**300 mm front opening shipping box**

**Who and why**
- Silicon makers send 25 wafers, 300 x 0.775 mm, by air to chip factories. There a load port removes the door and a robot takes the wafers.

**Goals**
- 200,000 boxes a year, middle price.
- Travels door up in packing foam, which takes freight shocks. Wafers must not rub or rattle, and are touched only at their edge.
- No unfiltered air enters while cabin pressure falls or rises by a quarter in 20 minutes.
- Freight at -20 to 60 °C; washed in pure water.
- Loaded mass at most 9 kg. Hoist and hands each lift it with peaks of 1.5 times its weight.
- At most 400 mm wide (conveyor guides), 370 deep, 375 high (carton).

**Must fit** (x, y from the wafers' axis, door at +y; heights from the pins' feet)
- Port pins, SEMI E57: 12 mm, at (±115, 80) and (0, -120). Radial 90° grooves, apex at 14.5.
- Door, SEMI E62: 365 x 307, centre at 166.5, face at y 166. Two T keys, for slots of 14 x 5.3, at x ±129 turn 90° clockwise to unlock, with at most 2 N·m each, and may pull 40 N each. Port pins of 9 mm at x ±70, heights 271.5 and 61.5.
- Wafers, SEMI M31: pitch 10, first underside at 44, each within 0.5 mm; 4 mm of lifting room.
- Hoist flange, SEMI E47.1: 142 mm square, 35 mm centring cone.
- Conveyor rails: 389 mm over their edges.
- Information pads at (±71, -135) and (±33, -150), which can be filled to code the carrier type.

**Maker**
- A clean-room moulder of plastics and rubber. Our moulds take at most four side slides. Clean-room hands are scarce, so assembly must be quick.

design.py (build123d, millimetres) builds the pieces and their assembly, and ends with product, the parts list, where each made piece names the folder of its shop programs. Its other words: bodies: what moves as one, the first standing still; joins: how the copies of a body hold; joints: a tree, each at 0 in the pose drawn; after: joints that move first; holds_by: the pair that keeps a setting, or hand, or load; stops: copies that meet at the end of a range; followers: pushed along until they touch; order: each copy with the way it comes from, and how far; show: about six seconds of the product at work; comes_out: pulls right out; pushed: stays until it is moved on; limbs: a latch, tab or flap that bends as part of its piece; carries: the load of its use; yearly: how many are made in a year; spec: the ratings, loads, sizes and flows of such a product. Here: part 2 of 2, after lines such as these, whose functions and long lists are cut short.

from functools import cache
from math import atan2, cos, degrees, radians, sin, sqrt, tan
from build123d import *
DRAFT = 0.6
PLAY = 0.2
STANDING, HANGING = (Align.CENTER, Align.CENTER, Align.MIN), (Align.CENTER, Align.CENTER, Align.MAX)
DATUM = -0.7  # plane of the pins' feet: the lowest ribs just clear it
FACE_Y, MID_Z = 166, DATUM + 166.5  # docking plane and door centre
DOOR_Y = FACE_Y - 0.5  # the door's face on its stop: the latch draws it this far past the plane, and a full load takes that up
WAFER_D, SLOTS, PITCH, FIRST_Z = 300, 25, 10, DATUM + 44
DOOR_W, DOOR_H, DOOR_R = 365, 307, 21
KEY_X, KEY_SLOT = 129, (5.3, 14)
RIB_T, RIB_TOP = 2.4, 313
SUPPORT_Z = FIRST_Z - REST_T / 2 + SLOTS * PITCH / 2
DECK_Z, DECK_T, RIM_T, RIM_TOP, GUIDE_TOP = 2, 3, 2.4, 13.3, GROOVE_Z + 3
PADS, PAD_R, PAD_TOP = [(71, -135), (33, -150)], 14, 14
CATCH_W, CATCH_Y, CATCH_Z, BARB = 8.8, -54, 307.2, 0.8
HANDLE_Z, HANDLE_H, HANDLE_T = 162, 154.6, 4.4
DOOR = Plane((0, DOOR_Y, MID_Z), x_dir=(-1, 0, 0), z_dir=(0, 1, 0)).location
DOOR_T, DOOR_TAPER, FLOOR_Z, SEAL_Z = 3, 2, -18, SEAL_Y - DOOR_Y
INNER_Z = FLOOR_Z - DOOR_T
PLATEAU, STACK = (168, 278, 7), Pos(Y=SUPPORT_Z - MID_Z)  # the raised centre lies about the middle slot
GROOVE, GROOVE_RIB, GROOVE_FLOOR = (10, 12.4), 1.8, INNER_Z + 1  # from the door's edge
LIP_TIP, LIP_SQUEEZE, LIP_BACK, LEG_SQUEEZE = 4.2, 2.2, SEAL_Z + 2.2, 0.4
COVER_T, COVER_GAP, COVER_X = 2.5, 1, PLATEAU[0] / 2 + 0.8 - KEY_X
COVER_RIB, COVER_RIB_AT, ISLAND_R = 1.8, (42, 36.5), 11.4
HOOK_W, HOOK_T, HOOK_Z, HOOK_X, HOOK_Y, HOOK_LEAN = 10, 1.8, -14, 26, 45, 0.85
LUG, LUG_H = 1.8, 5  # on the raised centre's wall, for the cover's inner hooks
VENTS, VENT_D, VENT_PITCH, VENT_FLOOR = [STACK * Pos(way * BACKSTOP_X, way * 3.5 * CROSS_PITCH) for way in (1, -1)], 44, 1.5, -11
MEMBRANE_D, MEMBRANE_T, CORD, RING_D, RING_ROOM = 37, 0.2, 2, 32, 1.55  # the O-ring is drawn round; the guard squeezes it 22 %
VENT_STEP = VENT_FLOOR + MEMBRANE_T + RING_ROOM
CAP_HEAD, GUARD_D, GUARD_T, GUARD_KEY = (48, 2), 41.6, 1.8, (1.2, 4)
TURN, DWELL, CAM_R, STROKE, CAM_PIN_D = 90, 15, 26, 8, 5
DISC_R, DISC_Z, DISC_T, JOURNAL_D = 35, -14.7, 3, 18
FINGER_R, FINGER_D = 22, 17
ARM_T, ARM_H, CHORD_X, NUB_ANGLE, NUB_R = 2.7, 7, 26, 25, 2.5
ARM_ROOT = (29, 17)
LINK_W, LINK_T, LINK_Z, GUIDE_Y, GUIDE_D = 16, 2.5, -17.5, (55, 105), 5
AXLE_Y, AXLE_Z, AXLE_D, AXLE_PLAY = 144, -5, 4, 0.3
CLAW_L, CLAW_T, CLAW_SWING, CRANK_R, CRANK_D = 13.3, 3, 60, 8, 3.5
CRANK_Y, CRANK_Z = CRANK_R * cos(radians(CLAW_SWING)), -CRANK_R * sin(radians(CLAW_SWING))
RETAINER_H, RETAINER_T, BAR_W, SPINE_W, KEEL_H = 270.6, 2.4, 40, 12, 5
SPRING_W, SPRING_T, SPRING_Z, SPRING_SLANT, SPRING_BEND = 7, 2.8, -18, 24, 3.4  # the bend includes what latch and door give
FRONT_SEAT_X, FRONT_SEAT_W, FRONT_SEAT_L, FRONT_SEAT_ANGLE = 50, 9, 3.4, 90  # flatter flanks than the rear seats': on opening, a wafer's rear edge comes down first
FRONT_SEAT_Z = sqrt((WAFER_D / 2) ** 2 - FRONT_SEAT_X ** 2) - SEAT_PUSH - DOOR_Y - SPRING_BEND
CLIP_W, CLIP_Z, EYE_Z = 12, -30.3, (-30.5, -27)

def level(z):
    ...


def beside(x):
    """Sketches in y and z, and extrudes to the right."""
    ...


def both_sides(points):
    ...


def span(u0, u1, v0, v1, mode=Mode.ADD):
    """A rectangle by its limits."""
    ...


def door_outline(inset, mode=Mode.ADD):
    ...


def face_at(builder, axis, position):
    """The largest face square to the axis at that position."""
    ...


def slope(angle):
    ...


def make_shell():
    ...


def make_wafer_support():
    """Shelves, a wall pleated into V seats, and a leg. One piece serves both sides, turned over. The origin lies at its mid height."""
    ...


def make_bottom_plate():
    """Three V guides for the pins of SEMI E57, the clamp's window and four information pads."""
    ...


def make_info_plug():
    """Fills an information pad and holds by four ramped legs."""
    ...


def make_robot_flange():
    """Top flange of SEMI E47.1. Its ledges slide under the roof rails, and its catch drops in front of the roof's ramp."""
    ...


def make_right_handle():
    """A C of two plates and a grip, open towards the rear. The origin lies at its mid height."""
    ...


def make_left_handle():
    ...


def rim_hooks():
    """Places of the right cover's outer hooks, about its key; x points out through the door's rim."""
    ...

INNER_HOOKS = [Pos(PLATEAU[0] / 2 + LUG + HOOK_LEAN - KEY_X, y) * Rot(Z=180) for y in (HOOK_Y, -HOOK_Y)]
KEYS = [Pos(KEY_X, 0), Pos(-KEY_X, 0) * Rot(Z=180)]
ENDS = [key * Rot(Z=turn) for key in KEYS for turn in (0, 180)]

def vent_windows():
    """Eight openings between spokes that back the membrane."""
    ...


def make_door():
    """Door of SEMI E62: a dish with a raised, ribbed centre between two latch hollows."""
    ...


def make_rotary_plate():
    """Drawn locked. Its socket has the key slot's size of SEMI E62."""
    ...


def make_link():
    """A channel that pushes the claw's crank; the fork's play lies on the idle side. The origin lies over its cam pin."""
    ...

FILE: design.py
def make_claw():
    """A bell crank about its axle, drawn locked."""
    with BuildPart() as claw:
        with BuildSketch(Plane.YZ):
            SlotCenterPoint(((CLAW_L - CLAW_T / 2) / 2, 0), (0, 0), CLAW_T)
        extrude(amount=LINK_W / 2, both=True, taper=DRAFT)
        with BuildSketch(Plane.YZ):
            Circle(AXLE_D / 2 + (LINK_W / 2 + 2) * slope(DRAFT))
        extrude(amount=LINK_W / 2 + 3.5, both=True, taper=DRAFT)
        with BuildSketch(Plane.YZ):
            Polygon((-1.6, -0.6), (8, 0), (CRANK_Y + 1.4, CRANK_Z), (CRANK_Y - 1.2, CRANK_Z - 0.7))
            with Locations((CRANK_Y, CRANK_Z)):
                Circle(CRANK_D / 2 + 0.5)
        extrude(amount=1.6, both=True)
        with BuildSketch(Plane.YZ):
            with Locations((CRANK_Y, CRANK_Z)):
                Circle(CRANK_D / 2)
        extrude(amount=LINK_W / 2 - 1, both=True, taper=DRAFT)
    return claw.part


def make_latch_cover():
    """The origin lies on the key's axis. The slot takes the T key of SEMI E62, and ribs lead the key's pull to the four nearest hooks."""
    barb, (rib_x, rib_y) = HOOK_LEAN + BARB, COVER_RIB_AT
    with BuildPart() as cover:
        with BuildSketch(level(-COVER_T)):
            with Locations((-KEY_X, 0)):
                door_outline(DOOR_T + COVER_GAP)
            span(-DOOR_W, COVER_X, -DOOR_H, DOOR_H, Mode.SUBTRACT)
            with Locations(*INNER_HOOKS):
                span(0, 2 * LUG, -HOOK_W / 2 - 2, HOOK_W / 2 + 2, Mode.SUBTRACT)
            Rectangle(*KEY_SLOT, mode=Mode.SUBTRACT)
            with BuildLine():
                arcs = [CenterArc((0, 0), FINGER_R, start, TURN) for start in (-45, 135)]
            for arc in arcs:
                SlotArc(arc, FINGER_D + 1, mode=Mode.SUBTRACT)
        extrude(amount=COVER_T)
        chamfer([edge for wire in face_at(cover, Axis.Z, 0).inner_wires() for edge in wire.edges()], 0.8)
        with BuildSketch(level(-COVER_T)):
            with GridLocations(2 * rib_x, 0, 2, 1):
                Rectangle(COVER_RIB, 250)
            with Locations(*INNER_HOOKS):
                Rectangle(3 * COVER_RIB, 2 * (HOOK_Y - rib_y) - COVER_RIB - 0.4, mode=Mode.SUBTRACT)
        extrude(amount=FLOOR_Z + COVER_T, taper=DRAFT)
        with BuildSketch(level(-COVER_T)):
            with GridLocations(0, 2 * rib_y, 1, 2):
                Rectangle(2 * rib_x, COVER_RIB)
        extrude(amount=-7, taper=DRAFT)
        with BuildSketch(level(-COVER_T)):
            Rectangle(RIB_T, 2 * rib_y)
            Circle(ISLAND_R)
            Circle(ISLAND_R - COVER_RIB, mode=Mode.SUBTRACT)
        extrude(amount=DISC_Z + ARM_H + 0.5 + COVER_T, taper=DRAFT)
        with BuildSketch(level(-COVER_T)):
            with Locations(*[(0, way * y) for y in GUIDE_Y for way in (1, -1)]):
                Circle(GUIDE_D / 2 + 2.6)
                Circle(GUIDE_D / 2 + 0.8, mode=Mode.SUBTRACT)
        extrude(amount=DISC_Z + COVER_T, taper=DRAFT)
        with BuildPart(mode=Mode.PRIVATE) as hook:
            with BuildSketch(Plane.XZ):
                Polygon((0.1, -1), (HOOK_LEAN - 0.1, HOOK_Z), (barb, HOOK_Z), (barb, HOOK_Z - 0.6), (0.2, HOOK_Z - 3.4), (-1, HOOK_Z - 3.4), (-HOOK_T, -1))
            extrude(amount=HOOK_W, both=True)
            with BuildSketch():
                Rectangle(HOOK_W, HOOK_W)
            extrude(amount=FLOOR_Z, taper=1, mode=Mode.INTERSECT)
        with Locations(*rim_hooks(), *INNER_HOOKS):
            add(hook.part)
    return cover.part


def spring_face(back=0):
    """The right fingers' face toward the wafers in x and z, from the spine to the seat's end, or the face that far behind it."""
    tip = FRONT_SEAT_X + FRONT_SEAT_L / 2
    z = FRONT_SEAT_Z + (1 + back) / cos(radians(SPRING_SLANT)) - FRONT_SEAT_L / 2 * slope(SPRING_SLANT)
    return [(0, SPRING_Z + back), (tip - (SPRING_Z + back - z) / slope(SPRING_SLANT), SPRING_Z + back), (tip, z)]


def make_front_retainer():
    """A spine with 25 pairs of spring fingers that follow the wafer's edge and end in V seats."""
    half, mouth = RETAINER_H / 2, FRONT_SEAT_W / 2 - 0.2
    depth = mouth / slope(FRONT_SEAT_ANGLE / 2)
    with BuildPart() as retainer:
        with BuildSketch(level(SPRING_Z)):
            Rectangle(SPINE_W, RETAINER_H - RETAINER_T)
        extrude(amount=SPRING_T)
        with BuildSketch(level(SPRING_Z + SPRING_T)):
            Rectangle(RETAINER_T - PLAY, RETAINER_H - RETAINER_T)
        extrude(amount=KEEL_H, taper=1)
        with BuildSketch(level(SPRING_Z)):
            with GridLocations(0, RETAINER_H - RETAINER_T, 1, 2):
                Rectangle(BAR_W, RETAINER_T)
            with GridLocations(BAR_W - 5, RETAINER_H, 2, 2):  # pads that set the seats' height
                Rectangle(3, 1.4)
        extrude(amount=-DOOR_T - SPRING_Z, taper=DRAFT)
        with BuildPart(mode=Mode.PRIVATE) as finger:
            with BuildSketch(Plane.XZ * Pos(FRONT_SEAT_X, FRONT_SEAT_Z) * Rot(Z=-SPRING_SLANT) * Rot(Y=90)):
                Polygon(both_sides([(0, 0), (mouth, -depth), (mouth + 0.15, -depth), (mouth + 0.25, 1), (mouth + 0.2, 1 + SPRING_T)]))
            extrude(amount=3 * FRONT_SEAT_L, both=True)
            with BuildSketch(level(spring_face()[-1][1])):
                with Locations((FRONT_SEAT_X, 0)):
                    Rectangle(FRONT_SEAT_L, 2 * FRONT_SEAT_W)
            extrude(amount=3 * FRONT_SEAT_L, both=True, taper=DRAFT, mode=Mode.INTERSECT)
            with BuildSketch(Plane.XZ):
                Polygon(*spring_face(), *spring_face(SPRING_T)[::-1])
            extrude(amount=SPRING_W / 2, both=True)
        with GridLocations(0, PITCH, 1, SLOTS):
            add([finger.part, finger.part.mirror(Plane.YZ)])
        with BuildSketch(beside(0)):
            Polygon((half, SPRING_Z), (half + 0.4, CLIP_Z + 3), (half + 1.7, CLIP_Z + 0.6), (half + 1.7, CLIP_Z), (half + 0.3, CLIP_Z), (half, CLIP_Z - 2), (half - 1.4, CLIP_Z - 2), (half - 2, SPRING_Z))
            mirror(about=Plane.YZ)
        extrude(amount=CLIP_W / 2, both=True)
    return retainer.part


def make_gasket():
    """Drawn free: its leg is wider than the groove, and its lip, which bends back, stands past the seal face."""
    outer, inner, tip = GROOVE[0] - LEG_SQUEEZE / 2, GROOVE[1] + LEG_SQUEEZE / 2, SEAL_Z - LIP_SQUEEZE
    lead_in = [(outer, INNER_Z), (outer + 0.6, GROOVE_FLOOR), (inner - 0.6, GROOVE_FLOOR), (inner, INNER_Z)]
    section = [*lead_in, (inner, SEAL_Z + 1), (LIP_TIP + 2.6, SEAL_Z + 0.7), (LIP_TIP + 1, tip), (LIP_TIP, tip), (LIP_TIP, LIP_BACK), (outer, LIP_BACK)]
    with BuildPart() as gasket:
        with BuildSketch(mode=Mode.PRIVATE) as edge:
            door_outline(0)
        with BuildSketch(Plane.XZ):
            Polygon([(DOOR_W / 2 - inset, z) for inset, z in section])
        sweep(path=edge.wire())
    return gasket.part


def make_filter_cap():
    """Screws down on the guard, whose rim lies under the six air holes. The coin slot is blind."""
    (head, head_t), end, bore = CAP_HEAD, VENT_STEP + GUARD_T, VENT_D / 2 - 2.6
    with BuildPart() as cap:
        with BuildSketch(Plane.XZ):
            Polygon((0, 0), (head / 2, 0), (head / 2, -head_t), (VENT_D / 2, -head_t), (VENT_D / 2, end), (bore, end), (bore - 0.1, -head_t), (0, -head_t))
        revolve(axis=Axis.Z)
        with BuildSketch(level(-head_t)):
            SlotOverall(21, 5.5)
        extrude(amount=-head_t, taper=2)
        with BuildSketch():
            SlotOverall(18, 2.5)
        extrude(amount=-2.5, taper=2, mode=Mode.SUBTRACT)
        with PolarLocations(RING_D / 2 + 1, 6):
            Hole(1.25, head_t)
    return cap.part


def make_filter_guard():
    """Two keys keep it still while the cap turns on it, so that it squeezes the O-ring straight onto the membrane."""
    key, key_w = GUARD_KEY
    with BuildPart() as guard:
        Cylinder(GUARD_D / 2, GUARD_T, align=STANDING)
        Cylinder(RING_D / 2, RING_ROOM - 0.3, align=HANGING)
        with GridLocations(GUARD_D - key - 0.4, 0, 2, 1):
            Box(key, key_w, key, align=HANGING)
        extrude(vent_windows(), RING_ROOM + GUARD_T, both=True, mode=Mode.SUBTRACT)
    return guard.part


def make_membrane():
    with BuildPart() as membrane:
        Cylinder(MEMBRANE_D / 2, MEMBRANE_T, align=STANDING)
    return membrane.part


def make_o_ring():
    with BuildPart() as ring:
        Torus((RING_D + CORD) / 2, CORD / 2)
    return ring.part


if __name__ == "__main__":
    support, plug = make_wafer_support(), make_info_plug()
    rotary_plate, link, claw, cover = make_rotary_plate(), make_link(), make_claw(), make_latch_cover()
    membrane, o_ring, guard, cap = make_membrane(), make_o_ring(), make_filter_guard(), make_filter_cap()
    assembly = Compound(children=[
        make_shell(),  # Shell-1
        *[Pos(Z=SUPPORT_Z) * Rot(Y=turn) * support for turn in (0, 180)],  # Wafer support
        make_bottom_plate(),  # Bottom plate-1
        *[Pos(x, y, DECK_Z) * plug for x, y in both_sides(PADS)[::2]],  # Info plug
        make_robot_flange(),  # Robot flange-1
        Pos(Z=HANDLE_Z) * make_right_handle(),  # Right handle-1
        Pos(Z=HANDLE_Z) * make_left_handle(),  # Left handle-1
        DOOR * make_door(),  # Door-1
        *[DOOR * end * Pos(Y=CAM_R) * link for end in ENDS],  # Link
        *[DOOR * end * Pos(0, AXLE_Y, AXLE_Z) * claw for end in ENDS],  # Claw
        *[DOOR * key * rotary_plate for key in KEYS],  # Rotary plate
        *[DOOR * key * cover for key in KEYS],  # Latch cover
        *[DOOR * vent * Pos(Z=VENT_FLOOR) * membrane for vent in VENTS],  # Filter membrane
        *[DOOR * vent * Pos(Z=VENT_STEP - RING_ROOM / 2) * o_ring for vent in VENTS],  # O-ring
        *[DOOR * vent * Pos(Z=VENT_STEP) * guard for vent in VENTS],  # Filter guard
        *[DOOR * vent * cap for vent in VENTS],  # Filter cap
        DOOR * make_gasket(),  # Gasket-1
        DOOR * STACK * make_front_retainer(),  # Front retainer-1
    ])

GREY, PEEK = "#c4c4ba plastic", "#b9a583 plastic"
UP, DOWN, FRONT, REAR = [0, 0, 1], [0, 0, -1], [0, 1, 0], [0, -1, 0]


def on_door(place):
    return list((DOOR * place).position)


def way(place, x, y, z):
    return [round(v, 6) for v in (DOOR * place * Pos(x, y, z)).position - (DOOR * place).position]


LATCHES = [(n + 1, n // 2 + 1, end) for n, end in enumerate(ENDS)]  # link and claw, their key, their place
UNLOCKED = {"key 1": TURN, "key 2": TURN}

product = {
    "name": "300 mm front opening shipping box",
    "yearly": 200000,
    "pieces": {
        "Shell": {"folder": "shell", "material": "PC ESD", "finish": GREY},
        "Wafer support": {"folder": "wafer_support", "material": "PC ESD", "finish": GREY},
        "Bottom plate": {"folder": "bottom_plate", "material": "PC ESD", "finish": GREY},
        "Info plug": {"folder": "info_plug", "material": "PP", "finish": "white plastic"},
        "Robot flange": {"folder": "robot_flange", "material": "PC", "finish": GREY},
        "Right handle": {"folder": "right_handle", "material": "PC", "finish": GREY},
        "Left handle": {"folder": "left_handle", "material": "PC", "finish": GREY},
        "Door": {"folder": "door", "material": "PC ESD", "finish": GREY,
                 "threads": [{"male": False, "d": VENT_D, "pitch": VENT_PITCH, "from": [x, y, -CAP_HEAD[1] - 0.3], "to": [x, y, VENT_STEP]} for vent in VENTS for x, y, _ in [vent.position]]},
        "Link": {"folder": "link", "material": "PBT-GF30", "finish": "white plastic"},
        "Claw": {"folder": "claw", "material": "PEEK", "finish": PEEK},
        "Rotary plate": {"folder": "rotary_plate", "material": "acetal (POM)", "finish": "white plastic"},
        "Latch cover": {"folder": "latch_cover", "material": "PC ESD", "finish": GREY},
        "Filter cap": {"folder": "filter_cap", "material": "PP", "finish": "white plastic",
                       "threads": [{"male": True, "d": VENT_D, "pitch": VENT_PITCH, "from": [0, 0, -CAP_HEAD[1]], "to": [0, 0, VENT_STEP + GUARD_T]}]},
        "Filter guard": {"folder": "filter_guard", "material": "PC", "finish": "white plastic"},
        "Gasket": {"folder": "gasket", "material": "rubber FKM", "finish": "black rubber"},
        "Front retainer": {"folder": "front_retainer", "material": "PC", "finish": "white plastic"},
        "Filter membrane": {"bought": "PTFE vent filter membrane 37 x 0.2, backed, 1 micron pores", "material": "PTFE", "finish": "white plastic", "grams": 0.15},
        "O-ring": {"bought": "ORING 32x2", "material": "rubber FKM"},
    },
    "bodies": {
        "box": ["Shell-1"],
        "door": ["Door-1", "Gasket-1", "Front retainer-1", *[f"{piece}-{n}" for piece in ("Latch cover", "Filter membrane", "O-ring", "Filter guard", "Filter cap") for n in (1, 2)]],
        **{f"rotary plate {n}": [f"Rotary plate-{n}"] for n in (1, 2)},
        **{f"{piece.lower()} {n}": [f"{piece}-{n}"] for piece in ("Link", "Claw") for n, _, _ in LATCHES},
    },
    "joins": [
        *[[piece, "Shell-1", "weld"] for piece in ("Wafer support-1", "Wafer support-2", "Bottom plate-1")],  # ultrasonic; the ridges that melt are left off
        *[[piece, "Shell-1", "snap"] for piece in ("Robot flange-1", "Right handle-1", "Left handle-1")],
        *[[f"Info plug-{n}", "Bottom plate-1", "snap"] for n in (1, 2)],
        *[[piece, "Door-1", "snap"] for piece in ("Latch cover-1", "Latch cover-2", "Front retainer-1")],
        ["Gasket-1", "Door-1", "press"],
    ],
    "joints": [
        {"name": "door", "type": "slide", "on": "box", "moves": "door", "at": [0, DOOR_Y, MID_Z], "axis": FRONT, "range": [0, 150], "after": UNLOCKED, "comes_out": True},
        *[{"name": f"key {n}", "type": "hinge", "on": "door", "moves": f"rotary plate {n}", "at": on_door(key * Pos(Z=DISC_Z)), "axis": REAR, "range": [0, TURN],
           "holds_by": [f"detent {n}a", "Door-1"]} for n, key in enumerate(KEYS, 1)],
        *[{"name": f"link {n}", "type": "slide", "on": "door", "moves": f"link {n}", "at": on_door(end * Pos(0, GUIDE_Y[0], LINK_Z)), "axis": way(end, 0, -1, 0), "range": [0, STROKE]} for n, _, end in LATCHES],
        *[{"name": f"claw {n}", "type": "hinge", "on": "door", "moves": f"claw {n}", "at": on_door(end * Pos(0, AXLE_Y, AXLE_Z)), "axis": way(end, -1, 0, 0), "range": [0, CLAW_SWING]} for n, _, end in LATCHES],
    ],
    "stops": [
        {"joint": "door", "at": 0, "between": ["Door-1", "Shell-1"]},
        *[{"joint": f"key {n}", "at": at, "between": [f"Rotary plate-{n}", "Door-1"]} for n in (1, 2) for at in (0, TURN)],
    ],
    "limbs": [{"name": f"detent {n}{side}", "of": f"Rotary plate-{n}", "box": [[min(xs), -ARM_ROOT[1] - 3 * (sign < 0), DISC_Z - 1], [max(xs), ARM_ROOT[1] + 3 * (sign > 0), DISC_Z + ARM_H + 1]],
               "at": on_door(key * Pos(sign * ARM_ROOT[0], -sign * ARM_ROOT[1], DISC_Z + ARM_H / 2)), "axis": FRONT, "range": [0, 2.2]}
              for n, key in enumerate(KEYS, 1) for side, sign in (("a", 1), ("b", -1)) for xs in [(sign * (CHORD_X + 0.5), sign * (DISC_R + 4))]],
    "followers": [
        *[{"joint": f"link {n}", "between": [f"Link-{n}", f"Rotary plate-{key}"], "pushed": True} for n, key, _ in LATCHES],
        *[{"joint": f"claw {n}", "between": [f"Claw-{n}", f"Link-{n}"], "pushed": True} for n, _, _ in LATCHES],
        *[{"joint": f"detent {n}{side}", "between": [f"detent {n}{side}", "Door-1"], "toward": -1} for n in (1, 2) for side in "ab"],
    ],
    "order": [
        {"put": ["Shell-1"]},
        {"put": ["Wafer support-1", "Wafer support-2"], "from": FRONT, "travel": 340},
        {"put": ["Bottom plate-1"], "from": DOWN, "travel": 40},
        {"put": ["Info plug-1", "Info plug-2"], "from": DOWN, "travel": 15},
        {"put": ["Robot flange-1"], "from": REAR, "travel": 250},
        {"put": ["Right handle-1", "Left handle-1"], "from": REAR, "travel": 290},
        {"group": "door", "steps": [
            {"put": ["Door-1"]},
            *[{"put": [f"{piece}-{n + 1}" for n in range(count)], "from": FRONT, "travel": 25}
              for piece, count in (("Link", 4), ("Claw", 4), ("Rotary plate", 2), ("Latch cover", 2), ("Filter membrane", 2), ("O-ring", 2), ("Filter guard", 2), ("Filter cap", 2))],
            {"put": ["Gasket-1"], "from": REAR, "travel": 20},
            {"put": ["Front retainer-1"], "from": REAR, "travel": 40}]},
        {"put": ["@door"], "from": FRONT, "travel": 40},
    ],
    "show": [{"move": UNLOCKED, "seconds": 1.2}, {"move": {"door": 150}, "seconds": 1.8}, {"move": {"door": 0}, "seconds": 1.8}, {"move": {"key 1": 0, "key 2": 0}, "seconds": 1.2}],
    "carries": [{"on": ["Wafer support-1", "Wafer support-2"], "newtons": 32}],  # 25 wafers with the door off; latched, the V seats carry them
    "spec": {
        "size": [390, 334.5, 339.5], "grams": 4700, "wafer": WAFER_D, "range_c": [-20, 60], "celsius": [-20, 60],
        "mates": [["Bottom plate-1", "FOUP base", [0, 0, DATUM], UP], ["Door-1", "FOUP door", [0, DOOR_Y, MID_Z], FRONT], ["Wafer support-1", "wafer slots 300"]],
        "loads": [{"on": "Robot flange-1", "newtons": 150, "way": UP}, *[{"on": f"{side} handle-1", "newtons": 75, "way": pull} for side in ("Right", "Left") for pull in (FRONT, REAR)],
                  *[{"on": f"Latch cover-{n}", "newtons": 50, "way": FRONT, "at": on_door(key * Pos(KEY_SLOT[0], 0, -COVER_T))} for n, key in enumerate(KEYS, 1)],
                  {"on": "Door-1", "newtons": 130, "way": FRONT}, *[{"joint": f"key {n}", "newton_metres": 1.7} for n in (1, 2)]],
    },
}
